**Radio-controlled, battery-electric rubber-tracked chassis**

**Who needs it, and why**
- Machine builders who make picking, carrying and palletising robots want a ready drive base under their own equipment.
- Their grippers work down to the ground between the tracks, ahead of the deck.

**What it must do**
- Carry 250 kg, centred over the deck's fixing points, with its centre of gravity up to 400 mm above them.
- Run from 48 V with 3 kW of drive power.
- Reach at least 2 km/h, turn on the spot, and restart fully laden on a 15° slope.
- Hold on that slope with the power off.
- Drive for two hours on firm, level ground between charges.
- Stop when the radio signal is lost, and when a bystander hits a stop control.

**Size and mass**
- At most 2,100 mm long, 1,650 mm wide and 700 mm high.
- A clear space between the tracks, open to the front and above, at least 900 mm wide and 900 mm deep.
- Ground clearance between the tracks at least 80 mm.
- At most 550 kg with batteries.

**Interfaces**
- The buyer's deck fixes to four M12 threads. The same points take eyebolts for hoisting the empty chassis.
- Tracks must be a trade size that the user can replace.

**Environment**
- Outdoors on gravel, grass and farm tracks, in rain and mud, over door sills of 30 mm.

**Volume, cost and making**
- 120 a year, built to order.
- Works cost at most €5,500, batteries included.
- We are a small steel fabrication and machining works. Patterns, jigs and other special tooling may cost €5,000 in all.
- Two fitters do all the assembly, and they have ordinary hand tools and a hoist.

**Design reasoning**

**What the slope and the turn ask for**

I budget 450 kg for the chassis, so 700 kg laden, or 6,870 N. On 15° gravity takes 6,870 × sin 15° = 1,780 N. Rolling resistance at an assumed 8% adds 530 N, so a restart needs more than 2,310 N. Turning on the spot is the other case. With 1,065 mm of track on the ground, a grip of 0.7 and tracks 1,260 mm apart, scrubbing needs 0.7 × 6,870 × 1.065 / 4 / 1.26 = 1,020 N a track, and rolling brings it to 1,290 N.

Two 1.5 kW motors at 1,500 rpm give 9.5 N·m each. I choose a trade track of 230 mm width and 72 mm pitch with a 12-tooth sprocket, whose pitch radius is 137.5 mm. The ratio then has little freedom:

- 20:1 at 80% efficiency pulls about 2,220 N in all at rated torque, which won't keep it climbing the slope.
- 40:1 runs at 1.9 km/h, which is too slow.
- 30:1 at 75% gives 215 N·m a side, 3,130 N in all, and 50 rpm × 864 mm = 2.6 km/h.

**A frame that is open in front**

A ring frame would be stiffest, but its front member would cross the space where the gripper works. An arch over that space would block it from above. So the frame is a U: two long side beams, joined only behind y = 215 mm, measured rearward from my datum near mid-length. The belts stand 1,030 mm apart.

The beams therefore reach forward as cantilevers. Going downhill laden, with the chassis bridging its first and last rollers, the front rollers take about 2,000 N. If one track takes it all, the moment 675 mm back is 1,350 N·m. A 60 × 60 × 4 tube has about 11.1 cm³ left there beside its drain holes, so it sees 121 MPa, against a yield of 235. The keel welded underneath is not counted.

One 70 × 50 × 4 cross tube runs right across. The two behind it are stubs, because batteries and electrics fill the middle. The load between the tracks is about 2,150 N a side, and bends the front tube with some 620 N·m. At the holes for the deck bosses that is about 70 MPa. Fore-and-aft ties join the stubs to the front tube. They also carry the drives and the rear of the basket, which overhang, so I add full motor torque to that case. A tie then sees about 110 MPa at its boss hole.

**Where the motors go**

In-line planetary drives would waste less power, but a box of 200 mm and a 262 mm motor on each side would reach almost to the middle, where the batteries belong. They also cost more than worm boxes. With a worm box, the motor can lie or stand. Lying rearward, its end is 391 mm behind the sprocket axis. With a bumper tube behind it and the idlers fully out, the chassis is 2,107 mm long, just over the limit. Standing up, the motors reach 594 mm, well under 700. They stand.

The box is a bought size 90, rated 410 N·m against the 215 asked. At the controllers' full peak it would see 430 N·m, 5% over its rating; the cap on pull given below holds it to about 295.

I don't hang the sprocket on the box, since the belt would pull 160 mm beyond the end of its hollow shaft. A flange bearing on a plate welded to the beam's side takes that pull about 65 mm from the sprocket: 3,130 N × 65 mm = 203 N·m, or 32 MPa in the 40 mm journal. The sprocket key carries 430 N·m / 17.5 mm = 24.6 kN on 46 × 3 mm, 178 MPa at peak, which C45 stands.

At 240 sprockets a year I cut them from 20 mm wear plate by laser. They need no hardening and no gear cutting. A turned C45 hub takes the key and six M10 bolts.

**Rollers under a tail-heavy machine**

Batteries and drives sit at the back to keep the front open. I estimate the laden centre of gravity at y = 361 mm and 348 mm high. The last roller therefore goes to y = 590, close to the sprocket, whose teeth run between its two wheels.

Sprung bogies would spread the load better, but cost more joints than this speed deserves. Six fixed pairs run below each beam and one pair carries the top run. The wheels are 120 mm sand castings in iron. At 3,360 a year a pattern pays, and only tread, hub and bore are turned. Each has a sealed double-row bearing and a lip seal.

The lower axles sit in sleeves under the beam, held by a 10 mm laser-cut keel that runs between the belt's guide horns. If a sill pushes the belt up by 30 mm, it slides on the keel's edge before the horns reach the beam.

**Tension without hydraulics**

In reverse the belt pulls on the idler with up to twice the peak pull of one track, about 6,250 N. A grease cylinder would hold that, but needs a honed bore and seals. An M16 screw does it with 49 MPa at its undercut. It turns with a spanner through windows in the beam, and moves a square slider 55 mm back or 25 mm forward. The slider has 1 mm of play a side. Once set, one M12 screw draws it to the beam's roof and another presses it to the outer wall, so knocks go into the beam and the screw takes only thrust.

**Batteries and wiring**

Lithium would save weight, but the mass limit has room and the cost limit doesn't. Four 12 V 60 Ah lead-acid blocks stand in a low basket between the drives, under a clamp bar. Rolling takes 550 N × 0.72 m/s = 395 W, or about 620 W from the pack. With 70% of 2.9 kWh used, that is some three hours.

Contactor, converter and mixer board sit in an IP66 box, and the controllers are potted. Isolator, fuses and charging socket are on a panel under the rear tube. Motor leads hang free over and beside the batteries, which makes them easy to replace and easy to snag. A branch that tears one loose could short 48 V above the batteries, so before release they must be sleeved and tied down to the clamp bar and frame, at the price of slower replacement. Still to be worked out are a route for each motor's five leads through clips on both, clear of the battery poles and with slack for lifting the clamp bar off, and how far a lead torn from its motor could then reach. The model has no such sleeves or ties yet.

**Assembly and service**

Frame and basket are welded in one jig, the axle sleeves reamed, then everything is painted. Forks and idlers slide in from the front. Each reducer is centred in its seat plate. The flange bearing stays loose until the drive shaft has lined it up, because a welded frame won't hold two bores in line. Sprockets, motors and rollers follow. The belts are levered on with the idlers drawn back, and the electrics come last. A belt change needs spanners, a lever and a hoist or jack to lift the chassis off its belts.

**Check against the brief**

- Payload 250 kg: met for static load by the stresses above; jolts are to be tested. Electrics and leads stand above the fixing face, so the buyer's deck needs feet of about 200 mm, and must end ahead of the motors and the leads that climb to them.
- 48 V, 3 kW: met, by four 12 V blocks in series and two 1.5 kW motors.
- Speed: met, 2.6 km/h at rated motor speed.
- Restart and turn: to be tested. Once the chassis moves, rated pull is enough by calculation, 3,130 N against 2,310 N, and 1,560 N a track against 1,290 N. A worm is less efficient as it starts from rest; the motors' peak torque, twice the rated, would cover that, but the cap on pull given below leaves only 4,300 / 3,130 = 1.4 times. Starting from rest, up the slope and into the turn, is therefore to be tested.
- Holding on 15°: to be tested. Each spring brake needs at most 122 N·m / 30 = 4.1 N·m, and the worm's friction helps.
- Two hours' driving: to be tested.
- Stops: to be tested, by button and by signal loss. The button drops the contactor and applies both brakes. Signal loss relies on the mixer board's program, which isn't in this design yet and must be written first.
- Length 1,885 mm, 1,910 with the idlers out; width 1,490; height 601 at the stop button: met.
- Open space: met, 1,030 mm wide and at least 1,035 deep with the idlers drawn back.
- Ground clearance: met, 91 mm under the tray bolts and the reducers' cover screws.
- Mass: to be weighed. My list of pieces adds up to about 467 kg, over budget but under 550. It adds 2.4% to the laden weight used above.
- Deck: met, four M12 threads at 716 × 300 mm. The empty centre of gravity lies between them.
- Hoisting: met on upright chains only, where two DIN 580 eyebolts of the four carry 2 × 340 = 680 kg. At 45° they carry 480 kg, too close to 467 before weighing, so the manual must ask for a lifting frame.
- Replaceable tracks: met, a trade size.
- Gravel, rain, mud and sills: to be tested. The beam windows are open, so mud gets in; drain holes let water out.
- Grass and farm tracks: missed as long as the motor leads hang free, since a branch can tear one loose above the batteries.
- Cost: not costed, nor are patterns and jigs against their €5,000; both need quotes before release. Worm boxes, lead-acid blocks, plain tube, laser-cut sprockets and screw tensioners serve it.
- Two fitters with hand tools: to be tried. How they press in the wheel and idler bearings is still open.

The price of the open front is the heavy tail. A pull above 0.66 of the weight, about 4,500 N, lifts the nose. Rated pull stays below that, but the controllers' full peak on grippy ground wouldn't. The raised sprockets would then touch down and catch it up to about 5,900 N. Full peak pull is 6,250 N, enough to throw it over backwards. I therefore cap the controllers' current so that both tracks together pull at most 4,300 N, since on the slope 0.66 × 6,870 × cos 15° = 4,380 N lifts the nose. At 75% efficiency that is 1.37 times the motors' rated current. A worm box that runs better pulls more, so the limit is to be trimmed against a measured pull before the chassis is driven on a slope; tipping is to be tested at that cap. It lies only 2% under the 4,380 N, on an estimated centre of gravity, so I must measure that first and reset the cap to suit. Nor does it limit the brakes: a stop while backing down the slope can pull up to the grip, 0.7 × 6,870 × cos 15° = 4,650 N, and lift the nose. A brake torque that holds but keeps the pull below 4,380 N has yet to be specified. The strength sums above keep the full peak. A dead chassis must be hoisted, since brakes and worms resist towing. Load and deck come off first, because the eyebolts need the deck's threads and may lift only the empty chassis.

design.py (build123d, millimetres) builds the pieces and their assembly, and ends with product, the parts list, where each made piece names the folder of its shop programs. Its other words: joins: how the copies of a body hold; rolls: how it runs on the floor; cables: drawn only; order: each copy with the way it comes from, and how far; show: about six seconds of the product at work; along: threaded on before the wire is fixed; carries: the load of its use; yearly: how many are made in a year; spec: the ratings, loads, sizes and flows of such a product; tools: tool points with their payload. Part 1 of 3:

FILE: design.py
"""Radio-controlled rubber-tracked chassis with two upright motors. x to the right, y to the rear, z up."""

from math import acos, asin, atan2, cos, hypot, pi, radians, sin, sqrt, tan

from build123d import *


SIDES = (-1, 1)
GAUGE = 1260
TRACK_X = GAUGE / 2

# Rubber track 230 x 72 x 52. Heights count outward from its cords.
TRACK_W, PITCH, LINKS = 230, 72, 52
TRACK_IN, TRACK_OUT, LUG_TOP, SINK = 10, 8, 25.5, 0.5  # the rollers sink into the rubber
RIB_BASE, RIB_W, RIB_TOP = 36, 26, 22
LUG_BASE, LUG_W, LUG_SWEEP, LUG_STAGGER = 46, 32, 42, 18
HORN_GAP, HORN_W, HORN_L, HORN_H = 30, 14, 30, 24
POCKET_L, POCKET_END, POCKET_TOP = 46, 32, 14

# Running gear
SPROCKET_Y, SPROCKET_Z, TEETH = 745, 202, 12
SPROCKET_R = TEETH * PITCH / (2 * pi)
IDLER_Y, IDLER_Z, IDLER_D = -750, 140, 180
WHEEL_D, ROLLERS, ROLLER_PITCH, FIRST_ROLLER = 120, 6, 195, -475
ROLLER_Z = LUG_TOP + TRACK_IN - SINK + WHEEL_D / 2
LAST_ROLLER = 590  # close to the sprocket, under the weight of drives and batteries
ROLLER_YS = [*(FIRST_ROLLER + k * ROLLER_PITCH for k in range(ROLLERS - 1)), LAST_ROLLER]
TOP_SLOPE = atan2(SPROCKET_Z - IDLER_Z, SPROCKET_Y - IDLER_Y) + asin((SPROCKET_R - TRACK_IN - IDLER_D / 2) / hypot(SPROCKET_Z - IDLER_Z, SPROCKET_Y - IDLER_Y))
CARRIER_Y = 30
CARRIER_Z = IDLER_Z + (CARRIER_Y - IDLER_Y) * tan(TOP_SLOPE) + ((IDLER_D - WHEEL_D) / 2 + SINK) / cos(TOP_SLOPE)

# Hollow sections (EN 10219): width, height, wall. The outer corners have twice the wall as their radius.
BEAM, CROSS, TIE, POST, RAIL, BAR = (60, 60, 4), (70, 50, 4), (50, 50, 4), (40, 40, 3), (40, 30, 3), (20, 20, 2)
CRUSH_D, CRUSH_WALL, CRUSH_HOLE, RIVET_NUT_D, RIVET_HEAD = 13, 2, 13.2, 9, 1.5
VENT_D, CAP_T, CAP_INSET = 5, 3, 2  # a cap's fillet weld fills the ledge round it and takes in the tube's sawn edge
EDGE_BREAK = 0.4  # on the cut edges of seat plates, tray, switch panel and battery clamp

# Frame
BEAM_Z, BEAM_FRONT, BEAM_REAR, BEAM_BEVEL = 144, -575, 596, 25
BEAM_TOP, BEAM_BOTTOM = BEAM_Z + BEAM[1] / 2, BEAM_Z - BEAM[1] / 2
KEEL_T, KEEL_R, KEEL_RAMP, KEEL_NOTCH = 10, 30, 30, 26  # its edge lies KEEL_R under the axles, and rises at KEEL_RAMP degrees in front
DRAIN_D, DRAIN_U, DRAIN_YS = 10, 16, (-380, -215, -160, 200, 540)
CROSS_Z, CROSS_Y, CROSS_PITCH = BEAM_TOP + CROSS[1] / 2, 250, 150
CROSS_END = TRACK_X + BEAM[0] / 2
STUB_YS = (CROSS_Y + CROSS_PITCH, CROSS_Y + 2 * CROSS_PITCH)
STUB_BACK = STUB_YS[1] + CROSS[0] / 2
MOTOR_X = 400
SEAT_X, SEAT_T, SEAT_FRONT, SEAT_TOP, SEAT_BOTTOM = 333, 10, 580, 298, 110
TIE_X, TIE_FRONT, TIE_L = SEAT_X + TIE[0] / 2, CROSS_Y + CROSS[0] / 2, 350
STUB_L = CROSS_END - SEAT_X - TIE[0]
REAR_Y, REAR_Z, REAR_L = 975, 245, 890  # the rear tube is the bumper, behind both drives and the switch panel
DECK_BOSS_D, DECK_BOSS_L, DECK_HOLE, DECK_THREAD, DECK_THREAD_L, DECK_YS = 22, 54, 22.3, 12, 24, (CROSS_Y, STUB_YS[1])
STOP_POST_X, STOP_POST_L, STOP_POST_HOLE, TUBE_GROMMET_AT = -410, 245, 30, 30  # behind the left motor
RAIL_X, BASKET_Z = 255, 105
RAIL_FRONT, RAIL_L = CROSS_Y + POST[1] / 2, REAR_Y - CROSS_Y - POST[1]
FRONT_POST_L, REAR_POST_L = BEAM_TOP - BASKET_Z, REAR_Z - CROSS[1] / 2 - BASKET_Z
BAR_L, BAR_YS = 2 * RAIL_X - POST[0], (CROSS_Y, 360, 570, 745, REAR_Y + (POST[1] - BAR[0]) / 2)
PLATE_T, PLATE_HALF, PLATE_HOLE, PLATE_BOLT_HOLE = 12, 72, 50, 18  # the flange bearing can shift 3 mm every way on its plate
PLATE_X = TRACK_X - BEAM[0] / 2 - PLATE_T
GUSSET_T, GUSSET_X, GUSSET_Y = 8, 60, 85
CHEEK_T, CHEEK_U, CHEEK_FOOT, CHEEK_R = 8, 12, 100, 28  # carrier roller's post

# Rollers. U counts sideways from the middle of a track.
AXLE_D, AXLE_THREAD, AXLE_END = 25, 16, 97
SLEEVE_D, SLEEVE_HOLE, SLEEVE_STEP, SLEEVE_END = 38, 38.3, 36, 48
WHEEL_U, TREAD_W, RIM_T, WEB_T, WHEEL_HUB_D, WHEEL_W, WHEEL_MOUTH = 34, 38, 7, 10, 64, 54, 44
WHEEL_RIBS, WHEEL_RIB_T, WHEEL_RIB_H = 4, 6, 28
WHEEL_BEARING, WHEEL_SEAL, WHEEL_CLIP = (25, 52, 20.6), (35, 52, 7), (52, 55, 2)  # 3205, DIN 3760, DIN 472
WHEEL_SEAT, WHEEL_SEAL_AT = SLEEVE_END - WHEEL_U, 3
AXLE_WASHER_U = SLEEVE_END + WHEEL_BEARING[2]
SLIP, TIGHT, CLIP_PLAY = 0.03, 0.02, 0.15  # off a shaft that slides in, into a bearing seat, beside a circlip

# Idler, fork and tensioner
IDLER_W, IDLER_RIM, IDLER_WEB, IDLER_HUB_D, IDLER_HUB_W = 26, 13, 10, 80, 66
IDLER_HOLES, IDLER_HOLE_D, IDLER_HOLE_R = 5, 22, 59
IDLER_BEARING, IDLER_SEAL, IDLER_CLIP = (30, 62, 16), (40, 62, 7), (62, 65, 2)  # 6206, DIN 3760, DIN 472
SPACER_L, IDLER_SEAL_U, IDLER_THREAD, IDLER_AXLE_END = 14, 25, 20, 81
FORK_U = 1.5 * SPACER_L + IDLER_BEARING[2]
FORK_T, FORK_H, FORK_BACK_H, FORK_REACH = 10, 60, 70, 100
SLIDER, SLIDER_L = (50, 50, 4), 350
SLIDER_PLAY = (BEAM[0] - 2 * BEAM[2] - SLIDER[0]) / 2
SLIDER_X, SLIDER_Z = TRACK_X + SLIDER_PLAY, BEAM_Z + SLIDER_PLAY  # once set, it is clamped to the beam's roof and outer wall, so no knock on the idler bends the screw
SLIDER_FRONT = IDLER_Y + FORK_REACH + FORK_T
SLIDE_BACK, SLIDE_OUT = 55, 25
STOP_Y, STOP_THREAD, STOP_SLOT, STOP_SLOT_R = -345, 12, 16, 5
PAD, PAD_PLUG_D, PAD_PLUGS = (60, 30, 12), 10, 42
SCREW_D, SCREW_PITCH, SCREW_AF, SCREW_HEX, SCREW_FRONT = 16, 2, 18, 16, 130
TAIL_D, TAIL_PITCH, SCREW_TAIL = 12, 1.75, 28
NUT_FLANGE_D, NUT_FLANGE_T, NUT_D, NUT_L = 48, 8, 41, 30
THRUST_Y, THRUST_T, THRUST_PLAY = -192, 12, 0.5
WINDOW_FRONT, WINDOW_REAR, WINDOW_H, WINDOW_R = -226, -146, 44, 11  # an 18 mm spanner, 40 wide, swings 40 degrees in it; used both ways up, it needs 30
WINDOW_Y, STRAP_L, STRAP_T = (WINDOW_FRONT + WINDOW_REAR) / 2, 150, 8

# The bolt in each beam's inner wall presses the slider against the outer one.
GIB_Y, GIB_THREAD, GIB_L, GIB_HOLE, WELD_NUT = -380, 12, 20, 14.8, (19, 10)  # DIN 929: hole, across flats, height
WELD_COLLAR_D, WELD_COLLAR_H = 14.7, 1.4  # centres the weld nut in that hole

# Bought worm reducer with the mounting sizes of an NMRV 090, about its output axis: x along that axis, y toward the worm
RATIO, CENTRES, INPUT_FACE = 30, 90, 129.5
CASE_HALF, CASE_W, CASE_CORNER, BARREL_D = 103, 120, 70, 90
SIDE_FACE, SIDE_BOSS_D, SPIGOT_D, HUB_END, HUB_D = MOTOR_X - SEAT_X, 160, 110, 70, 50
MOUNT_PCD, MOUNT_THREAD, MOUNT_DEPTH, MOUNT_HOLES, SEAT_BOLTS = 130, 10, 18, range(0, 360, 45), (0, 45, 135, 180, 225, 315)
ADAPTER_T, ADAPTER_NECK_D, ADAPTER_RECESS, END_BOLTS = 14, 124, 4.5, (45, 135, 225, 315)
PLUG_Y, PLUG_THREAD = -28, 12
FINS, FIN_PITCH, FIN_T, WORM_COVER_D, WORM_COVER_T = 7, 18, 4, 84, 4
WORM_D, WORM_NECK_D, WORM_FOOT, WORM_TOP, GEAR_D, GEAR_W = 44, 38, 90, 124, 144, 32

# Motor, 48 V 1.5 kW: IEC B5 flange of frame 90 with its 24 x 50 shaft
FLANGE_D, FLANGE_T, FLANGE_SPIGOT, FLANGE_PCD = 200, 12, 130, 165
MOTOR_SHAFT_D, MOTOR_SHAFT_L, MOTOR_KEY = 24, 50, (8, 7, 32, 4, 3.3)
MOTOR_CORE_D, MOTOR_FIN_D, MOTOR_BODY_H, COWL_D, COWL_FROM, MOTOR_H = 134, 156, 192, 162, 184, 262
COWL_BEADS = (200, 214)
TERMINAL_W, TERMINAL_H, TERMINAL_OUT, TERMINAL_Z = 76, 84, 112, 138
STATOR_D, ROTOR_D, STACK_FROM, STACK_TO = 122, 70, 50, 150
MOTOR_BEARING, MOTOR_BEARING_AT = (25, 52, 15), (6, 171)  # 6205
MOTOR_Y, MOTOR_Z = SPROCKET_Y + CENTRES, SPROCKET_Z + INPUT_FACE

# Drive shaft and sprocket
SHAFT_D, JOURNAL_D, SHAFT_GAP = 35, 40, 2
SHAFT_KEY, SPROCKET_KEY = (10, 8, 63, 5, 3.3), (10, 8, 56, 5, 3.3)  # DIN 6885 A
SPROCKET_T, TOOTH_H, TOOTH_BASE, TOOTH_TIP, SPROCKET_HOLE_D, SPROCKET_HOLE_R = 20, 21, 42, 14, 36, 90
BOSS_D, BOSS_L, BOSS_FLANGE_D, BOSS_FLANGE_T, BOSS_PCD, BOSS_BOLTS = 60, 66, 110, 14, 86, 6
BOSS_X = TRACK_X - SPROCKET_T / 2 - BOSS_FLANGE_T
SHAFT_X = MOTOR_X - HUB_END + SHAFT_GAP
SHAFT_STEPS = (MOTOR_X + HUB_END - SHAFT_X, BOSS_X - SHAFT_X, BOSS_X + BOSS_L - SHAFT_GAP - SHAFT_X)
END_WASHER_D, END_WASHER_T, END_THREAD, END_DRILLED = 50, 8, 24, 30
UCF_SIDE, UCF_BOLTS, UCF_T, UCF_H, UCF_RING, UCF_RING_D = 130, 102, 15, 36, 51, 53  # flange bearing UCF208

# Basket and electrics
SHEET_T = 3
TRAY_Z, TRAY_W, TRAY_FRONT, TRAY_REAR, TRAY_LIP, TRAY_LIP_L, TRAY_TAIL_W = BASKET_Z + RAIL[1], 632, 288, 936, 32, 384, 616
FLOOR = TRAY_Z + SHEET_T
BATTERY, PACK_Y, POLE_X, POLE_Y, POLE_H = (260, 168, 175), 656, 100, 55, 14
BAND_T, BAND_H = 3.5, 25  # 5 mm foam round each block's foot, as squeezed; it takes up cases that are 2 mm over or under size
CELL = (BATTERY[0] + 2 * BAND_T, BATTERY[1] + 2 * BAND_T)
PACK_TOP = FLOOR + BATTERY[2]
ANGLE, ANGLE_L, ANGLE_HOLE, SIDE_STOP_L, SIDE_STOP_HOLE, SIDE_STOP_SCREWS = (30, 30, 3), 550, 19, 260, 17, 220
CLIP_BORE, CLIP_T, CLIP_W, CLIP_REACH = 15, 1.2, 12, 15
TRAY_BOLT_YS = (PACK_Y - CELL[1] - ANGLE_HOLE, PACK_Y + CELL[1] + ANGLE_HOLE)
CLAMP_L, CLAMP_W, CLAMP_T, CLAMP_X = 596, 50, 8, CELL[0] + SIDE_STOP_HOLE
RECEIVER, RECEIVER_SCREW_X = (120, 84, 42), 67
CONTROLLER, CONTROLLER_AT, CONTROLLER_EARS, CONTROLLER_RISE, EAR_T = (170, 112, 50), (-82, 362), (140, 128), 55, 3
BLOCK, BLOCK_AT, BLOCK_EARS = (36, 110, 62), (-284, 365), 126
BOX, BOX_AT, BOX_T, BOX_R, BOX_SEAM = (260, 120, 150), (148, 361), 3, 8, 134
COVER_FIXINGS, COVER_SINK, BOX_POST_D, GASKET_T, GASKET_GAP = (242, 102), 4, 14, 2, 1.6
BOX_FIXINGS, BOX_BOSS_D, BOX_BOSS_H, BOX_TAPPED = (140, 60), 12, 14, 11
MOUNTING, MOUNTING_FIXINGS = (236, 96, 1.5), (222, 50)
GLAND_XS, GLAND_Z, GLAND_THREADS, GLAND_PAD, GLAND_OUT = (-76, 30, 72), 102, (32, 25, 25), 8, 21
POWER_WAYS, SIGNAL_WAYS, POWER_D, SIGNAL_D = ((-5.5, 0), (5.5, 0)), ((-4.5, 2), (0, -5), (4.5, 2)), 9, 5
LEAD_GROMMET, LEAD_HOLE, LEAD_D = (12, 34), 12, 4
CONTACTOR_X, CONVERTER_X, UNIT_SCREWS, STANDOFF_H = -76, -17, 66, 8
BOARD, BOARD_X, BOARD_HOLES = (92, 76, 1.6), 58, (82, 66)
PLUGS = {"left controller": (-28, 30), "right controller": (-14, 30), "left brake": (2, 30), "right brake": (15, 30), "stop": (28, 30), "supply": (-38, 10), "contactor": (-38, -8), "radio": (-22, -31)}
PANEL_H, PANEL_Z, PANEL_SCREWS = 76, 179, 50
PANEL_Y = REAR_Y - POST[1] / 2 - RIVET_HEAD - SHEET_T  # on the front of the rear posts, so that knob and socket end inside the frame
SOCKET_X, FUSE_X, FUSE_SCREWS, ISOLATOR_X, ISOLATOR_STUDS, SWITCH_HOLE = -205, -80, 110, 80, (38, 28), 22.5
STOP_BOX, STOP_EARS = (68, 68, 53), 86
REAR_TOP = REAR_Z + CROSS[1] / 2
STOP_PLATE_Z, TUBE_GROMMET_Z = REAR_TOP + STOP_POST_L, REAR_TOP + TUBE_GROMMET_AT


# ---------------------------------------------------------------- outlines that several pieces use

def stepped(start, *steps, edge=0.5, inside=False):
    """The outline (r, z) of a shaft or a bore from its steps (diameter, z at its end), with chamfered edges."""
    way, points = -1 if inside else 1, []
    for k, (d, end) in enumerate(steps):
        r = d / 2
        free_start = k == 0 or way * (d - steps[k - 1][0]) > 4 * edge
        free_end = k == len(steps) - 1 or way * (d - steps[k + 1][0]) > 4 * edge
        points += [(r - way * edge, start), (r, start + edge)] if free_start else [(r, start)]
        points += [(r, end - edge), (r - way * edge, end)] if free_end else [(r, end)]
        start = end
    return points


def threaded_end(d, pitch, shoulder, end):
    """Relief, thread and lead-in from a shoulder up to the end of a shaft."""
    root = d / 2 - 0.8 * pitch
    return [(root, shoulder), (root, shoulder + 2 * pitch), (d / 2, shoulder + 2.8 * pitch), (d / 2, end - 0.8 * pitch), (root, end)]


def both_ways(half):
    """An outline and its mirror image in z = 0."""
    return [(r, -z) for r, z in reversed(half)] + half


def half_section(outside, inside=None):
    """The section that is revolved about Z, between an outside and a bore."""
    inside = inside or [(0, outside[0][1]), (0, outside[-1][1])]
    with BuildSketch(Plane.XZ) as section:
        Polygon(*outside, *reversed(inside), align=None)
    return section.sketch


def turned(outside, inside=None):
    with BuildPart() as piece:
        revolve(half_section(outside, inside), Axis.Z)
    return piece.part


def tube_section(w, h, wall):
    with BuildSketch(Plane.YZ) as section:
        RectangleRounded(w, h, 2 * wall)
        RectangleRounded(w - 2 * wall, h - 2 * wall, wall, mode=Mode.SUBTRACT)
    return section.sketch


def folded_section(plane, t, *outer):
    """Sheet folded square along its outer line, which turns left; the inner radius is one thickness."""
    ways = [(Vector(b) - Vector(a)).normalized() for a, b in zip(outer, outer[1:])]
    lefts = [Vector(-w.Y, w.X) * t for w in ways]
    inner = [Vector(p) + (lefts[k - 1] if k else Vector()) + (lefts[k] if k < len(lefts) else Vector()) for k, p in enumerate(outer)]
    with BuildSketch(plane) as section:
        with BuildLine():
            FilletPolyline(*outer, radius=2 * t)
            FilletPolyline(*inner, radius=t)
            Line(outer[0], inner[0])
            Line(outer[-1], inner[-1])
        make_face()
    return section.sketch


def circle_of(pcd, angles):
    return [(pcd / 2 * cos(radians(a)), pcd / 2 * sin(radians(a))) for a in angles]


def corners(dx, dy):
    return [(sx * dx / 2, sy * dy / 2) for sx in SIDES for sy in SIDES]


def tapped_section(d, pitch, thread, drilled):
    """A blind tapped hole down from z = 0: thread, the core drilled on, and the drill's point."""
    core = round(d - pitch + 0.01, 1) / 2
    return [(core, -drilled), (core, -thread), (d / 2, -thread), (d / 2, 0)], [(0, -drilled - core / tan(radians(70))), (0, 0)]


UP = (Align.CENTER, Align.CENTER, Align.MIN)
DOWN = (Align.CENTER, Align.CENTER, Align.MAX)


# ---------------------------------------------------------------- frame

def cut_tube(section, length, vent=True):
    """A length of tube along X. One that is welded shut has a vent in its underside."""
    with BuildPart() as tube:
        extrude(tube_section(*section), length)
        if vent:
            with Locations((length / 2, 0, 0)):
                Cylinder(VENT_D / 2, section[1], align=DOWN, mode=Mode.SUBTRACT)
    return tube.part


def make_side_beam():
    with BuildPart() as beam:
        extrude(Pos(BEAM_FRONT) * tube_section(*BEAM), BEAM_REAR - BEAM_FRONT + BEAM[1])
        split(bisect_by=Plane((BEAM_REAR, 0, 0), z_dir=(cos(radians(BEAM_BEVEL)), 0, sin(radians(BEAM_BEVEL)))), keep=Keep.BOTTOM)
        with BuildSketch(Plane.XZ):
            with Locations((WINDOW_Y, 0)):
                RectangleRounded(WINDOW_REAR - WINDOW_FRONT, WINDOW_H, WINDOW_R)
            with Locations((GIB_Y, SLIDER_PLAY)):
                Circle(GIB_HOLE / 2)  # the slider is greased through the outer one
        extrude(amount=BEAM[0], both=True, mode=Mode.SUBTRACT)
        # the ends of this slot stop the idler's slide
        with BuildSketch(Plane.XY.offset(BEAM[1] / 2)):
            with Locations((STOP_Y + (SLIDE_BACK - SLIDE_OUT) / 2, 0)):
                RectangleRounded(SLIDE_BACK + SLIDE_OUT + STOP_THREAD, STOP_SLOT, STOP_SLOT_R)
        extrude(amount=-BEAM[2], mode=Mode.SUBTRACT)
        with Locations(*[(y, s * DRAIN_U, -BEAM[1] / 2) for y in DRAIN_YS for s in SIDES]):
            Cylinder(DRAIN_D / 2, BEAM[2], align=UP, mode=Mode.SUBTRACT)
    return beam.part


def make_keel():
    """Hangs the axle sleeves under the beam. It runs between the track's horns, and a track that a stone lifts slides on its edge before they reach the beam."""
    top, nose, tail, ramp = BEAM_BOTTOM - ROLLER_Z, BEAM_FRONT + 5, LAST_ROLLER + KEEL_R, radians(KEEL_RAMP)
    with BuildPart() as keel:
        with BuildSketch() as outline:
            Polygon((nose, top), (nose, top - 4), (nose + (top - 4 + KEEL_R) / tan(ramp), -KEEL_R), (tail, -KEEL_R), (tail, 4), (tail - 10, top), align=None)
            fillet(outline.vertices().group_by(Axis.Y)[0], KEEL_R)
            with Locations(*[(y, 0) for y in ROLLER_YS]):
                Circle(SLEEVE_HOLE / 2, mode=Mode.SUBTRACT)
                Rectangle(KEEL_NOTCH, top, align=(Align.CENTER, Align.MIN), mode=Mode.SUBTRACT)
        extrude(amount=KEEL_T)
    return keel.part


def make_window_strap():
    """Welded on the beam's roof, it makes up for the walls that the windows take away."""
    with BuildPart() as strap:
        with BuildSketch():
            RectangleRounded(BEAM[0], STRAP_L, 20)
        extrude(amount=STRAP_T)
    return strap.part


def make_front_tube():
    with BuildPart() as tube:
        add(cut_tube(CROSS, 2 * CROSS_END))
        with Locations(*[(CROSS_END + s * TIE_X, 0) for s in SIDES]):
            Hole(DECK_HOLE / 2)
    return tube.part


def make_cross_stub():
    return cut_tube(CROSS, STUB_L)


def make_rear_tube():
    return cut_tube(CROSS, REAR_L)


def make_tie():
    with BuildPart() as tie:
        add(cut_tube(TIE, TIE_L))
        with Locations((DECK_YS[1] - TIE_FRONT, 0)):
            Hole(DECK_HOLE / 2)
    return tie.part


def make_deck_boss():
    """Welded through a tube, level with its top. The four take the customer's deck, or M12 eyebolts to hoist the chassis by."""
    with BuildPart() as boss:
        Cylinder(DECK_BOSS_D / 2, DECK_BOSS_L, align=DOWN)
        Hole(5.15)
        Hole(DECK_THREAD / 2, DECK_THREAD_L)  # M12
    return boss.part


def make_stop_post():
    """The stop button's lead runs up inside it."""
    with BuildPart() as post:
        extrude(tube_section(*POST), STOP_POST_L)
        with Locations(Plane((TUBE_GROMMET_AT, POST[0] / 2, 0), z_dir=(0, 1, 0))):
            Hole(LEAD_HOLE / 2, POST[2])
    return post.part


def make_stop_plate():
    with BuildPart() as plate:
        with BuildSketch():
            RectangleRounded(STOP_EARS + 18, STOP_BOX[1], 8)
        extrude(amount=SHEET_T)
        Hole(STOP_POST_HOLE / 2)
        with Locations(*[(s * STOP_EARS / 2, 0) for s in SIDES]):
            Hole(2.75)
    return plate.part


def make_front_post():
    return cut_tube(POST, FRONT_POST_L, vent=False)


def make_rear_post():
    with BuildPart() as post:
        extrude(tube_section(*POST), REAR_POST_L)
        with Locations(*[(PANEL_Z - BASKET_Z + s * PANEL_SCREWS / 2, 0, POST[1] / 2) for s in SIDES]):
            Hole(RIVET_NUT_D / 2, POST[2])  # for the switch panel
    return post.part


def make_basket_rail():
    with BuildPart() as rail:
        extrude(tube_section(*RAIL), RAIL_L)
        with Locations(*[(y - RAIL_FRONT, 0, 0) for y in TRAY_BOLT_YS]):
            Hole(CRUSH_HOLE / 2)
    return rail.part


def make_crush_tube():
    """Welded through the rail, so that a tray bolt doesn't squeeze it flat."""
    with BuildPart() as tube:
        Cylinder(CRUSH_D / 2, RAIL[1], align=UP)
        Hole(CRUSH_D / 2 - CRUSH_WALL)
    return tube.part


def make_basket_bar():
    return cut_tube(BAR, BAR_L)


def cap(w, h, t=CAP_T):
    with BuildPart() as plate:
        with BuildSketch():
            RectangleRounded(w - 2 * CAP_INSET, h - 2 * CAP_INSET, 6)
        extrude(amount=t)
    return plate.part


def make_cross_cap():
    return cap(*CROSS[:2])


def make_tie_cap():
    return cap(*TIE[:2])


def make_beam_cap():
    return cap(BEAM[0], round(BEAM[1] / cos(radians(BEAM_BEVEL))))


def make_thrust_plate():
    """Lies across the beam on the sills of both windows."""
    with BuildPart() as plate:
        with BuildSketch():
            with Locations((0, SLIDER_PLAY + THRUST_PLAY / 2)):
                RectangleRounded(BEAM[0] + 4, WINDOW_H - THRUST_PLAY, 1)
            Circle((TAIL_D + 2) / 2, mode=Mode.SUBTRACT)
        extrude(amount=THRUST_T)
    return plate.part


def make_carrier_cheek():
    with BuildPart() as cheek:
        with BuildSketch():
            foot, half = BEAM_TOP - CARRIER_Z, CHEEK_FOOT / 2
            lean = atan2(foot + 8, half) + acos(CHEEK_R / hypot(half, foot + 8))
            x, y = CHEEK_R * cos(lean), CHEEK_R * sin(lean)
            Polygon((-half, foot), (half, foot), (half, foot + 8), (x, y), (-x, y), (-half, foot + 8), align=None)
            Circle(CHEEK_R)
            Circle(SLEEVE_HOLE / 2, mode=Mode.SUBTRACT)
        extrude(amount=CHEEK_T)
    return cheek.part


def seat_outline():
    with BuildSketch() as outline:
        front, rear, top, bottom, tube = SEAT_FRONT - SPROCKET_Y, REAR_Y - CROSS[0] / 2 - SPROCKET_Y, SEAT_TOP - SPROCKET_Z, SEAT_BOTTOM - SPROCKET_Z, REAR_Z - SPROCKET_Z
        Polygon((front, -40), (-80, bottom), (80, bottom), (rear, tube - CROSS[1] / 2), (rear, tube + CROSS[1] / 2), (rear - 40, top), (front, top), align=None)
        fillet(outline.vertices(), 8)
    return outline.sketch


def make_seat_plate():
    """Its H8 bore centres a reducer by the spigot, and six bolts hold it there."""
    with BuildPart() as plate:
        extrude(seat_outline(), SEAT_T)
        Hole(SPIGOT_D / 2)
        chamfer(plate.edges().filter_by(GeomType.CIRCLE).filter_by(lambda e: abs(e.radius - SPIGOT_D / 2) < 0.01), 0.5)
        with Locations(*circle_of(MOUNT_PCD, SEAT_BOLTS)):
            Hole(5.5)
    return plate.part


def make_bearing_plate():
    """Butts against the last cross stub and laps the side beam above the last roller."""
    with BuildPart() as plate:
        with BuildSketch() as outline:
            stub, beam, roller = STUB_BACK - SPROCKET_Y, BEAM_TOP - SPROCKET_Z - 2, ROLLER_Z + WHEEL_D / 2 + 5 - SPROCKET_Z
            Polygon((stub, beam), (stub - 50, beam), (stub - 50, roller), (stub + 22, roller), (-PLATE_HALF, -PLATE_HALF), (PLATE_HALF, -PLATE_HALF),
                    (PLATE_HALF, PLATE_HALF), (-PLATE_HALF, PLATE_HALF), (stub, beam + CROSS[1] + 2), align=None)
            fillet(outline.vertices().filter_by(lambda v: v.X > stub), 12)
            Circle(PLATE_HOLE / 2, mode=Mode.SUBTRACT)
            with Locations(*corners(UCF_BOLTS, UCF_BOLTS)):
                Circle(PLATE_BOLT_HOLE / 2, mode=Mode.SUBTRACT)
        extrude(amount=PLATE_T)
    return plate.part


def make_gusset():
    with BuildPart() as gusset:
        with BuildSketch():
            Polygon((10, 0), (GUSSET_X, 0), (GUSSET_X, 10), (10, GUSSET_Y), (0, GUSSET_Y), (0, 10), align=None)
        extrude(amount=GUSSET_T)
    return gusset.part


# ---------------------------------------------------------------- rollers

SLEEVE_OUT = stepped(-SLEEVE_END, (WHEEL_SEAL[0], -SLEEVE_STEP), (SLEEVE_D, SLEEVE_STEP), (WHEEL_SEAL[0], SLEEVE_END))
SLEEVE_IN = stepped(-SLEEVE_END, (AXLE_D, SLEEVE_END), inside=True)
AXLE_HALF = [((AXLE_D - SLIP) / 2, AXLE_WASHER_U - 2), ((AXLE_D - SLIP) / 2 - 1, AXLE_WASHER_U - 1), *threaded_end(AXLE_THREAD, 2, AXLE_WASHER_U - 1, AXLE_END)]
WHEEL_GRIP = 14  # turned length of the hub
WHEEL_OUT = [(WHEEL_D / 2 - 1.5, 0), (WHEEL_D / 2, 1.5), (WHEEL_D / 2, TREAD_W - 1.5), (WHEEL_D / 2 - 1.5, TREAD_W), (WHEEL_D / 2 - RIM_T, TREAD_W),
             (WHEEL_D / 2 - RIM_T - 1, WEB_T), (WHEEL_HUB_D / 2 + 3.5, WEB_T), (WHEEL_HUB_D / 2 + 2.5, WHEEL_W - WHEEL_GRIP), (WHEEL_HUB_D / 2, WHEEL_W - WHEEL_GRIP),
             (WHEEL_HUB_D / 2, WHEEL_W - 2), (WHEEL_HUB_D / 2 - 2, WHEEL_W)]
WHEEL_IN = stepped(0, (WHEEL_BEARING[1] - TIGHT, WHEEL_SEAT + WHEEL_BEARING[2]), (WHEEL_MOUTH, WHEEL_W), edge=1, inside=True)


def make_axle_sleeve():
    """Welded in the keel and to the beam above it; the wheels' lip seals run on its ends."""
    return turned(SLEEVE_OUT, SLEEVE_IN)


def make_roller_axle():
    return turned(both_ways(AXLE_HALF))


def wheel_body(outside, inside=None):
    """The dished wheel with its ribs."""
    with BuildPart() as wheel:
        revolve(half_section(outside, inside), Axis.Z)
        fillet(wheel.edges().filter_by(GeomType.CIRCLE).filter_by_position(Axis.Z, WEB_T, WEB_T).filter_by(lambda e: WHEEL_HUB_D / 2 < e.radius < WHEEL_D / 2 - 2), 3)
        with BuildSketch(Plane.XY.offset(WEB_T - 1)):
            with PolarLocations((WHEEL_D + WHEEL_HUB_D) / 4 - 2, WHEEL_RIBS):
                Rectangle((WHEEL_D - WHEEL_HUB_D) / 2 - 4, WHEEL_RIB_T)
        extrude(amount=WHEEL_RIB_H - WEB_T + 1, taper=2)
        fillet(wheel.edges(Select.NEW), 2)
    return wheel.part


def make_roller_wheel():
    with BuildPart() as wheel:
        add(wheel_body(WHEEL_OUT, WHEEL_IN))
        with Locations((0, 0, WHEEL_SEAT)):
            Cylinder(WHEEL_CLIP[1] / 2, WHEEL_CLIP[2] + CLIP_PLAY, align=DOWN, mode=Mode.SUBTRACT)
    return wheel.part


# ---------------------------------------------------------------- idler and tensioner

IDLER_GRIP = 16  # turned length of the hub at each end
IDLER_HALF = [(IDLER_D / 2, IDLER_W / 2 - 3), (IDLER_D / 2 - 3, IDLER_W / 2), (IDLER_D / 2 - IDLER_RIM, IDLER_W / 2), (IDLER_D / 2 - IDLER_RIM - 1, IDLER_WEB / 2),
              (IDLER_HUB_D / 2 + 3.5, IDLER_WEB / 2), (IDLER_HUB_D / 2 + 3, IDLER_HUB_W / 2 - IDLER_GRIP), (IDLER_HUB_D / 2, IDLER_HUB_W / 2 - IDLER_GRIP),
              (IDLER_HUB_D / 2, IDLER_HUB_W / 2 - 1), (IDLER_HUB_D / 2 - 1, IDLER_HUB_W / 2)]
IDLER_IN = stepped(-IDLER_HUB_W / 2, (IDLER_BEARING[1] - TIGHT, IDLER_HUB_W / 2), edge=1, inside=True)
IDLER_AXLE_HALF = [((IDLER_BEARING[0] - SLIP) / 2, FORK_U + FORK_T - 3), ((IDLER_BEARING[0] - SLIP) / 2 - 1, FORK_U + FORK_T - 2), *threaded_end(IDLER_THREAD, 2.5, FORK_U + FORK_T - 2, IDLER_AXLE_END)]
SPACER_OUT, SPACER_IN = stepped(0, (IDLER_SEAL[0], SPACER_L)), stepped(0, (IDLER_BEARING[0] + 0.1, SPACER_L), inside=True)
NUT_OUT = stepped(0, (NUT_FLANGE_D, NUT_FLANGE_T), (NUT_D, NUT_L))
IDLER_GROOVE = (SPACER_L / 2 - IDLER_CLIP[2], SPACER_L / 2 + CLIP_PLAY)  # pressed home on the circlips, the outer rings stand one spacer apart
NUT_IN = [(SCREW_D / 2, 0), (SCREW_D / 2, NUT_L)]
SCREW_LONG = threaded_end(SCREW_D, SCREW_PITCH, SCREW_HEX, SCREW_HEX + SCREW_FRONT)
SCREW_SHORT = [(TAIL_D / 2, 0), (TAIL_D / 2, SCREW_TAIL - 1.5), (TAIL_D / 2 - 1.5, SCREW_TAIL)]


def idler_body(half, inside=None):
    """Rim, pierced web and hub."""
    with BuildPart() as idler:
        revolve(half_section(half, inside), Axis.Z)
        fillet(idler.edges().filter_by(GeomType.CIRCLE).filter_by(lambda e: abs(abs(e.center().Z) - IDLER_WEB / 2) < 0.01), 3)
        with BuildSketch():
            with PolarLocations(IDLER_HOLE_R, IDLER_HOLES):
                Circle(IDLER_HOLE_D / 2)
        extrude(amount=IDLER_WEB, both=True, taper=-3, mode=Mode.SUBTRACT)
    return idler.part


def make_idler():
    with BuildPart() as idler:
        add(idler_body(both_ways(IDLER_HALF), IDLER_IN))
        with Locations(*[(0, 0, s * sum(IDLER_GROOVE) / 2) for s in SIDES]):
            Cylinder(IDLER_CLIP[1] / 2, IDLER_GROOVE[1] - IDLER_GROOVE[0], mode=Mode.SUBTRACT)
    return idler.part


def make_idler_axle():
    return turned(both_ways(IDLER_AXLE_HALF))


def make_idler_spacer():
    return turned(SPACER_OUT, SPACER_IN)


def make_fork_cheek():
    with BuildPart() as cheek:
        with BuildSketch():
            Circle(FORK_H / 2)
            Rectangle(FORK_REACH + FORK_T + 6, FORK_H, align=(Align.MIN, Align.CENTER))
            Circle((IDLER_BEARING[0] + 0.3) / 2, mode=Mode.SUBTRACT)
        extrude(amount=FORK_T)
    return cheek.part


def make_fork_back():
    with BuildPart() as back:
        with BuildSketch():
            Rectangle(2 * FORK_U, FORK_BACK_H)
        extrude(amount=FORK_T)
    return back.part


def make_slider():
    with BuildPart() as slider:
        extrude(tube_section(*SLIDER), SLIDER_L)
        with Locations((STOP_Y - SLIDER_FRONT, 0, SLIDER[1] / 2)):
            Hole((STOP_THREAD + 1) / 2, SLIDER[2])
            with GridLocations(PAD_PLUGS, 0, 2, 1):
                Hole(PAD_PLUG_D / 2, SLIDER[2])  # for the pad's plug welds
    return slider.part


def make_stop_pad():
    """Welded inside the slider's tail; the stop screw draws it up against the beam's roof."""
    with BuildPart() as pad:
        with BuildSketch():
            RectangleRounded(*PAD[:2], 3)
        extrude(amount=PAD[2])
        Hole(STOP_THREAD / 2)  # M12
    return pad.part


def make_slider_nut():
    return turned(NUT_OUT, NUT_IN)


def make_tension_screw():
    """Its hexagon bears on the thrust plate at z = 0; the lock nut on the tail clamps it there."""
    with BuildPart() as screw:
        with BuildSketch():
            RegularPolygon(SCREW_AF / 2, 6, major_radius=False)
        extrude(amount=SCREW_HEX)
        revolve(half_section(SCREW_LONG), Axis.Z)
        revolve(half_section([(r, -z) for r, z in reversed(SCREW_SHORT)]), Axis.Z)
    return screw.part


# ---------------------------------------------------------------- bought reducer; its teeth, bearings, seals and oil are not drawn

def make_reducer_housing():
    with BuildPart() as housing:
        with BuildSketch(Plane.YZ) as outline:
            Polygon((-CASE_HALF, -CASE_HALF), (CENTRES, -CASE_HALF), (CENTRES, CASE_HALF), (-CASE_HALF, CASE_HALF), align=None)
            fillet(outline.vertices().group_by(Axis.X)[0], CASE_CORNER)
        extrude(amount=CASE_W / 2, both=True)
        fillet(housing.edges().filter_by(lambda e: abs(e.center().X) > 1 and e.center().Y < CENTRES - 1), 6)
        add(turned(stepped(-HUB_END, (SPIGOT_D - SLIP, -SIDE_FACE), (SIDE_BOSS_D, SIDE_FACE), (SPIGOT_D - SLIP, HUB_END))), rotation=(0, 90, 0))
        with Locations((0, CENTRES, 0)):
            Cylinder(BARREL_D / 2, 2 * CASE_HALF)
            with GridLocations(FIN_PITCH, 0, FINS, 1):
                Box(FIN_T, BARREL_D / 2 + 2, 2 * CASE_HALF - 16, align=(Align.CENTER, Align.MIN, Align.CENTER))
        with Locations((0, CENTRES, -CASE_HALF)):
            Cylinder(WORM_COVER_D / 2, WORM_COVER_T, align=DOWN)
            with Locations(*circle_of(WORM_COVER_D - 16, END_BOLTS)):
                Cylinder(5, WORM_COVER_T + 4, align=DOWN)  # the cover's screws
        Cylinder(GEAR_D / 2 + 6, GEAR_W + 20, rotation=(0, 90, 0), mode=Mode.SUBTRACT)
        Cylinder(HUB_D / 2 + 0.3, 2 * HUB_END, rotation=(0, 90, 0), mode=Mode.SUBTRACT)
        with Locations((0, CENTRES, -WORM_FOOT - 0.3)):
            Cylinder(WORM_D / 2 + 0.3, 2 * CASE_HALF, align=UP, mode=Mode.SUBTRACT)
        with Locations((0, PLUG_Y, 0)):
            Hole(PLUG_THREAD / 2)
        for s in SIDES:
            with Locations(Plane((s * SIDE_FACE, 0, 0), x_dir=(0, 1, 0), z_dir=(s, 0, 0))):
                with Locations(*circle_of(MOUNT_PCD, MOUNT_HOLES)):
                    Hole(MOUNT_THREAD / 2, MOUNT_DEPTH)
    return housing.part


def make_motor_adapter():
    """The reducer's IEC 90 B5 input flange."""
    under = INPUT_FACE - ADAPTER_T
    with BuildPart() as adapter:
        revolve(half_section([(BARREL_D / 2, CASE_HALF), (ADAPTER_NECK_D / 2, under), *stepped(under, (FLANGE_D, INPUT_FACE), edge=1)],
                             stepped(CASE_HALF, (WORM_NECK_D + 0.6, INPUT_FACE - ADAPTER_RECESS), (FLANGE_SPIGOT, INPUT_FACE), inside=True)), Axis.Z)
        with Locations(*circle_of(FLANGE_PCD, END_BOLTS)):
            Hole(5)  # M10
    return adapter.part


def make_worm():
    """Hardened and ground. The motor's shaft stands in its hollow top."""
    floor = INPUT_FACE - MOTOR_SHAFT_L - 6
    with BuildPart() as worm:
        revolve(half_section(stepped(-WORM_FOOT, (WORM_D, CASE_HALF - 0.3), (WORM_NECK_D, WORM_TOP)),
                             [(0, -WORM_FOOT), (0, floor), (MOTOR_SHAFT_D / 2, floor), (MOTOR_SHAFT_D / 2, WORM_TOP - 1), (MOTOR_SHAFT_D / 2 + 1, WORM_TOP)]), Axis.Z)
        with Locations((0, 0, floor)):
            Box(MOTOR_SHAFT_D / 2 + MOTOR_KEY[4], MOTOR_KEY[0], WORM_TOP - floor, align=(Align.MIN, Align.CENTER, Align.MIN), mode=Mode.SUBTRACT)
    return worm.part


def make_worm_wheel():
    """Bronze, throated to wrap the worm."""
    with BuildPart() as wheel:
        Cylinder(GEAR_D / 2, GEAR_W)
        Torus(CENTRES, WORM_D / 2 + 0.5, mode=Mode.SUBTRACT)
        Hole(HUB_D / 2)
    return wheel.part


def make_output_hub():
    """The reducer's hollow shaft."""
    with BuildPart() as hub:
        revolve(half_section(stepped(-HUB_END, (HUB_D, HUB_END)), stepped(-HUB_END, (SHAFT_D, HUB_END), edge=0.8, inside=True)), Axis.Z)
        Box(SHAFT_D / 2 + SHAFT_KEY[4], SHAFT_KEY[0], 2 * HUB_END, align=(Align.MIN, Align.CENTER, Align.CENTER), mode=Mode.SUBTRACT)
    return hub.part


# ---------------------------------------------------------------- drive shaft and sprocket

def keyseat(shaft_d, key, middle, length=None):
    """The outline of a keyseat on its floor, on the +X side of a shaft along Z."""
    with BuildSketch(Plane((shaft_d / 2 - key[3], 0, middle), x_dir=(0, 0, 1), z_dir=(1, 0, 0))) as seat:
        SlotOverall(length or key[2], key[0])
    return seat.sketch


SHAFT_OUT = stepped(0, (SHAFT_D - SLIP, SHAFT_STEPS[0]), (JOURNAL_D - SLIP, SHAFT_STEPS[1]), (SHAFT_D - SLIP, SHAFT_STEPS[2]))
SHAFT_KEY_AT, SPROCKET_KEY_AT = SHAFT_KEY[2] / 2 - SHAFT_GAP, (SHAFT_STEPS[1] + SHAFT_STEPS[2]) / 2
BOSS_OUT = stepped(0, (BOSS_FLANGE_D, BOSS_FLANGE_T), (BOSS_D - SLIP, BOSS_L), edge=1)
BOSS_IN = stepped(0, (SHAFT_D, BOSS_L), edge=0.8, inside=True)
BOSS_HOLES = circle_of(BOSS_PCD, range(0, 360, 360 // BOSS_BOLTS))


def make_drive_shaft():
    """The reducer's key slides in from the inner end, where its seat is open."""
    m12 = turned(*tapped_section(12, 1.75, END_THREAD, END_DRILLED))
    with BuildPart() as shaft:
        revolve(half_section(SHAFT_OUT), Axis.Z)
        extrude(keyseat(SHAFT_D, SHAFT_KEY, SHAFT_KEY_AT - 5, SHAFT_KEY[2] + 10), SHAFT_KEY[1], mode=Mode.SUBTRACT)
        extrude(keyseat(SHAFT_D, SPROCKET_KEY, SPROCKET_KEY_AT), SPROCKET_KEY[1], mode=Mode.SUBTRACT)
        with Locations(Pos(0, 0, SHAFT_STEPS[2]), Rot(180, 0, 0)):
            add(m12, mode=Mode.SUBTRACT)
    return shaft.part


def make_sprocket_hub():
    with BuildPart() as hub:
        revolve(half_section(BOSS_OUT, BOSS_IN), Axis.Z)
        Box(SHAFT_D / 2 + SPROCKET_KEY[4], SPROCKET_KEY[0], BOSS_L, align=(Align.MIN, Align.CENTER, Align.MIN), mode=Mode.SUBTRACT)
        with Locations(*BOSS_HOLES):
            Hole(5)  # M10
    return hub.part


def sprocket_outline():
    root = SPROCKET_R - TRACK_IN
    foot = sqrt(root ** 2 - (TOOTH_BASE / 2) ** 2)
    with BuildSketch() as outline:
        Circle(root)
        with PolarLocations(0, TEETH):
            Polygon((foot, -TOOTH_BASE / 2), (root + TOOTH_H, -TOOTH_TIP / 2), (root + TOOTH_H, TOOTH_TIP / 2), (foot, TOOTH_BASE / 2), align=None)
        fillet(outline.vertices(), 4)
        with PolarLocations(SPROCKET_HOLE_R, BOSS_BOLTS, start_angle=30):
            Circle(SPROCKET_HOLE_D / 2, mode=Mode.SUBTRACT)
    return outline.sketch


def make_sprocket():
    with BuildPart() as sprocket:
        extrude(sprocket_outline(), SPROCKET_T)
        Hole(BOSS_D / 2)
        chamfer(sprocket.faces().sort_by(Axis.Z)[0].edges().filter_by(GeomType.CIRCLE).filter_by(lambda e: abs(e.radius - BOSS_D / 2) < 0.01), 0.8)
        with Locations(*BOSS_HOLES):
            Hole(5.5)
    return sprocket.part


def make_end_washer():
    with BuildPart() as washer:
        Cylinder(END_WASHER_D / 2, END_WASHER_T, align=UP)
        Hole(6.5)
    return washer.part


# ---------------------------------------------------------------- tray and electrics

CONTROLLER_SCREWS = [(CONTROLLER_AT[0] + x, CONTROLLER_AT[1] + y) for x, y in corners(*CONTROLLER_EARS)]
BLOCK_SCREWS = [(BLOCK_AT[0], BLOCK_AT[1] + s * BLOCK_EARS / 2) for s in SIDES]
BOX_SCREWS = [(BOX_AT[0] + x, BOX_AT[1] + y) for x, y in corners(*BOX_FIXINGS)]
STOP_SCREWS = [(x, PACK_Y + y) for x, y in corners(2 * CLAMP_X, SIDE_STOP_SCREWS)]
TRAY_SCREWS = CONTROLLER_SCREWS + BLOCK_SCREWS + BOX_SCREWS + STOP_SCREWS
TRAY_BOLTS = [(s * RAIL_X, y) for y in TRAY_BOLT_YS for s in SIDES]
CLAMP_BOLTS = [(s * CLAMP_X, PACK_Y) for s in SIDES]
UNIT_STANDOFFS = [(x, s * UNIT_SCREWS / 2) for x in (CONTACTOR_X, CONVERTER_X) for s in SIDES]
BOARD_STANDOFFS = [(BOARD_X + x, y) for x, y in corners(*BOARD_HOLES)]
STANDOFF_M4_HOLE, STANDOFF_M3_HOLE = 7.1, 4.2
TRAY_L = TRAY_REAR - TRAY_FRONT


def make_tray():
    """Its front edge lies on y = 0. The lips end ahead of the reducers' bolts, which come out over its floor."""
    half = TRAY_W / 2
    with BuildPart() as tray:
        extrude(folded_section(Plane.XZ, SHEET_T, (-half, TRAY_LIP), (-half, 0), (half, 0), (half, TRAY_LIP)), TRAY_LIP_L, dir=(0, 1, 0))
        Box(TRAY_TAIL_W, TRAY_L, SHEET_T, align=(Align.CENTER, Align.MIN, Align.MIN))
        with Locations((0, -TRAY_FRONT, 0)):
            with Locations(*TRAY_BOLTS, *CLAMP_BOLTS):
                Hole(4.5)
            with Locations(*TRAY_SCREWS):
                Hole(2.75)
    return tray.part


def angle_stop(length, hole, spacing, offset):
    w, h, wall = ANGLE
    with BuildPart() as stop:
        with BuildSketch(Plane.YZ):
            Polygon((0, 0), (w, 0), (w, wall), (wall, wall), (wall, h), (0, h), align=None)
        extrude(amount=length / 2, both=True)
        with Locations(*[(s * spacing / 2, offset) for s in SIDES]):
            Hole(hole / 2)
    return stop.part


def make_battery_stop():
    return angle_stop(ANGLE_L, 9, 2 * RAIL_X, ANGLE_HOLE)


def make_side_stop():
    with BuildPart() as stop:
        add(angle_stop(SIDE_STOP_L, 5.5, SIDE_STOP_SCREWS, SIDE_STOP_HOLE))
        with Locations((0, SIDE_STOP_HOLE)):
            Hole(4.5)  # for the clamp bolt
    return stop.part


def make_battery_clamp():
    with BuildPart() as clamp:
        with BuildSketch():
            RectangleRounded(CLAMP_L, CLAMP_W, 8)
        extrude(amount=CLAMP_T)
        with Locations(*[(s * CLAMP_X, 0) for s in SIDES]):
            Hole(4.5)
        with Locations(*[(s * RECEIVER_SCREW_X, 0) for s in SIDES]):
            Hole(2.5)  # M5
    return clamp.part


def make_mounting_plate():
    """Carries contactor, converter and board in the control box."""
    with BuildPart() as plate:
        with BuildSketch():
            RectangleRounded(*MOUNTING[:2], 12)
            for d, places in ((4.5, corners(*MOUNTING_FIXINGS)), (STANDOFF_M4_HOLE, UNIT_STANDOFFS), (STANDOFF_M3_HOLE, BOARD_STANDOFFS)):
                with Locations(*places):
                    Circle(d / 2, mode=Mode.SUBTRACT)
        extrude(amount=MOUNTING[2])
    return plate.part


def make_mixer_board():
    with BuildPart() as board:
        Box(*BOARD, align=UP)
        with Locations(*corners(*BOARD_HOLES)):
            Hole(1.6)
    return board.part


def make_switch_panel():
    with BuildPart() as panel:
        with BuildSketch():
            RectangleRounded(2 * RAIL_X + POST[0] - 10, PANEL_H, 6)
            with Locations(*corners(2 * RAIL_X, PANEL_SCREWS)):
                Circle(3.3, mode=Mode.SUBTRACT)
            with Locations(*[(FUSE_X + s * FUSE_SCREWS / 2, 0) for s in SIDES]):
                Circle(2.75, mode=Mode.SUBTRACT)
            with Locations((SOCKET_X, 0), (ISOLATOR_X, 0)):
                Circle(SWITCH_HOLE / 2, mode=Mode.SUBTRACT)
        extrude(amount=SHEET_T)
    return panel.part


# ---------------------------------------------------------------- rubber track

# The circles (y, z, radius) round which the cords run, from the sprocket forward along the top run.
TRACK_WHEELS = [(SPROCKET_Y, SPROCKET_Z, SPROCKET_R), (IDLER_Y, IDLER_Z, IDLER_D / 2 + TRACK_IN),
                (ROLLER_YS[0], ROLLER_Z, WHEEL_D / 2 + TRACK_IN - SINK), (ROLLER_YS[-1], ROLLER_Z, WHEEL_D / 2 + TRACK_IN - SINK)]


def track_legs():
    """For each wheel: its circle, the angles at which the track meets and leaves it, and the length of the straight that follows."""
    leaves, straights = [], []
    for (y0, z0, r0), (y1, z1, r1) in zip(TRACK_WHEELS, TRACK_WHEELS[1:] + TRACK_WHEELS[:1]):
        span = hypot(y1 - y0, z1 - z0)
        leaves.append((atan2(z1 - z0, y1 - y0) - acos((r0 - r1) / span)) % (2 * pi))
        straights.append(sqrt(span ** 2 - (r0 - r1) ** 2))
    return list(zip(TRACK_WHEELS, [leaves[-1] - 2 * pi, *leaves[:-1]], leaves, straights))


TRACK_LEGS = track_legs()
TRACK_L = sum(r * (leave - meet) + straight for (_, _, r), meet, leave, straight in TRACK_LEGS)


def on_track(s, out, x=0):
    """The point s along the cords from the sprocket's rearmost tooth, and out from them."""
    s = (s - TRACK_LEGS[0][1] * SPROCKET_R) % TRACK_L
    for (y, z, r), meet, leave, straight in TRACK_LEGS:
        arc = r * (leave - meet)
        if s <= arc + straight + 1e-6:
            a, run = meet + min(s, arc) / r, max(s - arc, 0)
            return Vector(x, y + (r + out) * cos(a) - run * sin(a), z + (r + out) * sin(a) + run * cos(a))
        s -= arc + straight

def track_loop(x, out):
    """The closed line that runs beside the cords."""
    at = lambda y, z, r, a: (x, y + (r + out) * cos(a), z + (r + out) * sin(a))
    edges = []
    for (wheel, meet, leave, _), (following, *_) in zip(TRACK_LEGS, TRACK_LEGS[1:] + TRACK_LEGS[:1]):
        edges += [Edge.make_three_point_arc(at(*wheel, meet), at(*wheel, (meet + leave) / 2), at(*wheel, leave)), Edge.make_line(at(*wheel, leave), at(*following, leave))]
    return Wire(edges)


def track_block(*rows):
    """A lug, horn or pocket through rows of (x, middle along the track, length and height of its foot, length and height of its top)."""
    return Solid.make_loft([Wire.make_polygon([on_track(s - foot / 2, low, x), on_track(s + foot / 2, low, x), on_track(s + top / 2, high, x), on_track(s - top / 2, high, x)])
                            for x, s, foot, low, top, high in rows], ruled=True)


def make_track():
    # the steel cores and cords inside it are not drawn
    half, lugs, horns, pockets = TRACK_W / 2, [], [], []
    for link in range(LINKS):
        s = link * TRACK_L / LINKS
        pockets.append(track_block(*[(x * (HORN_GAP / 2 - 2), s, POCKET_L + 2, -TRACK_IN - 1, POCKET_END, POCKET_TOP) for x in SIDES]))
        for side in SIDES:
            at = s + side * LUG_STAGGER / 2 + LUG_SWEEP / 2
            lugs.append(track_block((side * (RIB_BASE / 2 + 2), at, LUG_BASE, 4, LUG_W, LUG_TOP), (side * 40, at - 0.1 * LUG_SWEEP, LUG_BASE, 4, LUG_W, LUG_TOP),
                                    (side * (half - 12), at - 0.9 * LUG_SWEEP, LUG_BASE, 4, LUG_W - 2, LUG_TOP), (side * (half - 1), at - LUG_SWEEP, LUG_BASE, 4, LUG_W + 6, 13)))
            core = s + PITCH / 2
            horns.append(track_block((side * HORN_GAP / 2, core, HORN_L, 2 - TRACK_IN, 12, -TRACK_IN - HORN_H), (side * (HORN_GAP / 2 + 6), core, HORN_L, 2 - TRACK_IN, 12, -TRACK_IN - HORN_H),
                                     (side * (HORN_GAP / 2 + HORN_W), core, HORN_L, 2 - TRACK_IN, 24, -TRACK_IN - 4)))
    with BuildPart() as track:
        extrude(Face(track_loop(0, TRACK_OUT), [track_loop(0, -TRACK_IN)]), half, both=True)
        rib = Solid.make_loft([track_loop(-RIB_BASE / 2, TRACK_OUT - 1), track_loop(-RIB_W / 2, RIB_TOP), track_loop(RIB_W / 2, RIB_TOP), track_loop(RIB_BASE / 2, TRACK_OUT - 1)], ruled=True)
        add([rib - Solid.extrude(Face(track_loop(-half, 0)), (TRACK_W, 0, 0)), *lugs, *horns])
        add(pockets, mode=Mode.SUBTRACT)
    return track.part


# ---------------------------------------------------------------- standard parts

HEX_HEADS = {6: (10, 4), 8: (13, 5.3), 10: (16, 6.4), 12: (18, 7.5), 14: (21, 8.8)}  # ISO 4017: across flats, height
NUTS = {5: (8, 4.7, 6.2), 8: (13, 6.8, 9.2), 12: (18, 10.8, None), 14: (21, 12.8, 17), 16: (24, 14.8, 19.6), 20: (30, 18, 24)}  # ISO 4032 and 10511: across flats, height, with the insert
WASHERS = {12: (13, 35, 5), 14: (15, 28, 2.5), 16: (17, 40, 6), 20: (21, 50, 6)}  # DIN 6340; M14: ISO 7089; M16: DIN 7349
PAN_HEADS = {3: (5.6, 2.4), 4: (8, 3.1), 5: (9.5, 3.7)}  # ISO 7045


def shank(d, length, start=0):
    return half_section([(d / 2 - min(0.6, 0.12 * d), -length), (d / 2, min(0.6, 0.12 * d) - length), (d / 2, start)])


def hexagon(af, h):
    corner = af / sqrt(3)
    with BuildPart() as prism:
        with BuildSketch():
            RegularPolygon(corner, 6)
        extrude(amount=h)
        revolve(half_section([(af / 2 - 0.01, 0), (corner + 0.1, 0.065 * af), (corner + 0.1, h - 0.065 * af), (af / 2 - 0.01, h)]), Axis.Z, mode=Mode.INTERSECT)
    return prism.part


def make_hex_bolt(d, length):
    with BuildPart() as bolt:
        add(hexagon(*HEX_HEADS[d]))
        revolve(shank(d, length), Axis.Z)
    return bolt.part


def make_pan_screw(d, length):
    head, h = PAN_HEADS[d]
    with BuildPart() as screw:
        revolve(half_section([(head / 2, 0), (head / 2, 0.45 * h), (0.43 * head, 0.8 * h), (0.3 * head, h)]), Axis.Z)
        revolve(shank(d, length), Axis.Z)
        with Locations((0, 0, h)):
            for turn in (0, 90):
                Box(0.5 * head, 0.12 * head, 0.6 * h, rotation=(0, 0, turn), align=DOWN, mode=Mode.SUBTRACT)
    return screw.part


def make_nut(d, insert=True):
    af, h, tall = NUTS[d]
    with BuildPart() as nut:
        add(hexagon(af, h))
        if insert:
            revolve(half_section([(0.47 * af, h), (0.47 * af, tall - 0.07 * af), (0.4 * af, tall)]), Axis.Z)
        Hole(d / 2)
    return nut.part


def make_weld_nut():
    with BuildPart() as nut:
        add(hexagon(*WELD_NUT))
        Cylinder(WELD_COLLAR_D / 2, WELD_COLLAR_H, align=DOWN)
        Hole(GIB_THREAD / 2)
    return nut.part


def make_ring(bore, outside, h):
    return turned([(outside / 2, 0), (outside / 2, h)], [(bore / 2, 0), (bore / 2, h)])


def make_inner_ring(d, outside, w):
    return turned([(d / 2 + 0.16 * (outside - d), 0), (d / 2 + 0.16 * (outside - d), w)], stepped(0, (d, w), edge=0.6, inside=True))


def make_outer_ring(d, outside, w):
    # balls and shields are drawn as one plain ring with the outer race
    race, lip = d / 2 + 0.16 * (outside - d) + 0.3, outside / 2 - 0.14 * (outside - d)
    return turned(stepped(0, (outside, w), edge=0.6), [(lip, 0), (lip, 0.8), (race, 0.8), (race, w - 0.8), (lip, w - 0.8), (lip, w)])


def make_lip_seal(d, outside, w):
    """DIN 3760, open toward +Z."""
    r, rim = d / 2, outside / 2
    return turned([(rim - 0.5, 0), (rim, 0.5), (rim, w)], [(r + 1, 0), (r + 1, w - 4), (r, w - 2.5), (r, w - 2), (r + 1, w - 1), (r + 3, w - 1), (r + 3, 2), (rim - 1.5, 2), (rim - 1.5, w)])


def make_circlip(bore, groove, t):
    with BuildPart() as clip:
        with BuildSketch():
            Circle(groove / 2)
            Circle(groove / 2 - 4.5, mode=Mode.SUBTRACT)
            with Locations((bore / 2, 0)):
                Rectangle(20, 12, mode=Mode.SUBTRACT)
        extrude(amount=t)
    return clip.part


def make_key(w, h, length, *depths):
    """DIN 6885 A, lying along Z on x = 0."""
    with BuildPart() as key:
        with BuildSketch(Plane((0, 0, 0), x_dir=(0, 0, 1), z_dir=(1, 0, 0))):
            SlotOverall(length, w)
        extrude(amount=h)
    return key.part


def make_plug():
    """Flat socket head with a sealing ring under it."""
    with BuildPart() as plug:
        revolve(half_section([(8.5, 0), (8.5, 4), (8, 4.5)]), Axis.Z)
        revolve(shank(PLUG_THREAD, 12), Axis.Z)
        with BuildSketch(Plane.XY.offset(4.5)):
            RegularPolygon(3, 6, major_radius=False)
        extrude(amount=-7, mode=Mode.SUBTRACT)
    return plug.part


def make_rivet_nut():
    # the bulge that is pulled up behind the wall is left off
    return turned([(RIVET_NUT_D / 2, -14), (RIVET_NUT_D / 2, 0), (6.5, 0), (6.5, RIVET_HEAD)], [(3, -14), (3, RIVET_HEAD)])


SET_SCREWS = [Rot(0, 0, a) * Pos((JOURNAL_D - SLIP) / 2 + 8, 0, UCF_RING - 8) * Rot(0, 90, 0) for a in (0, 90)]
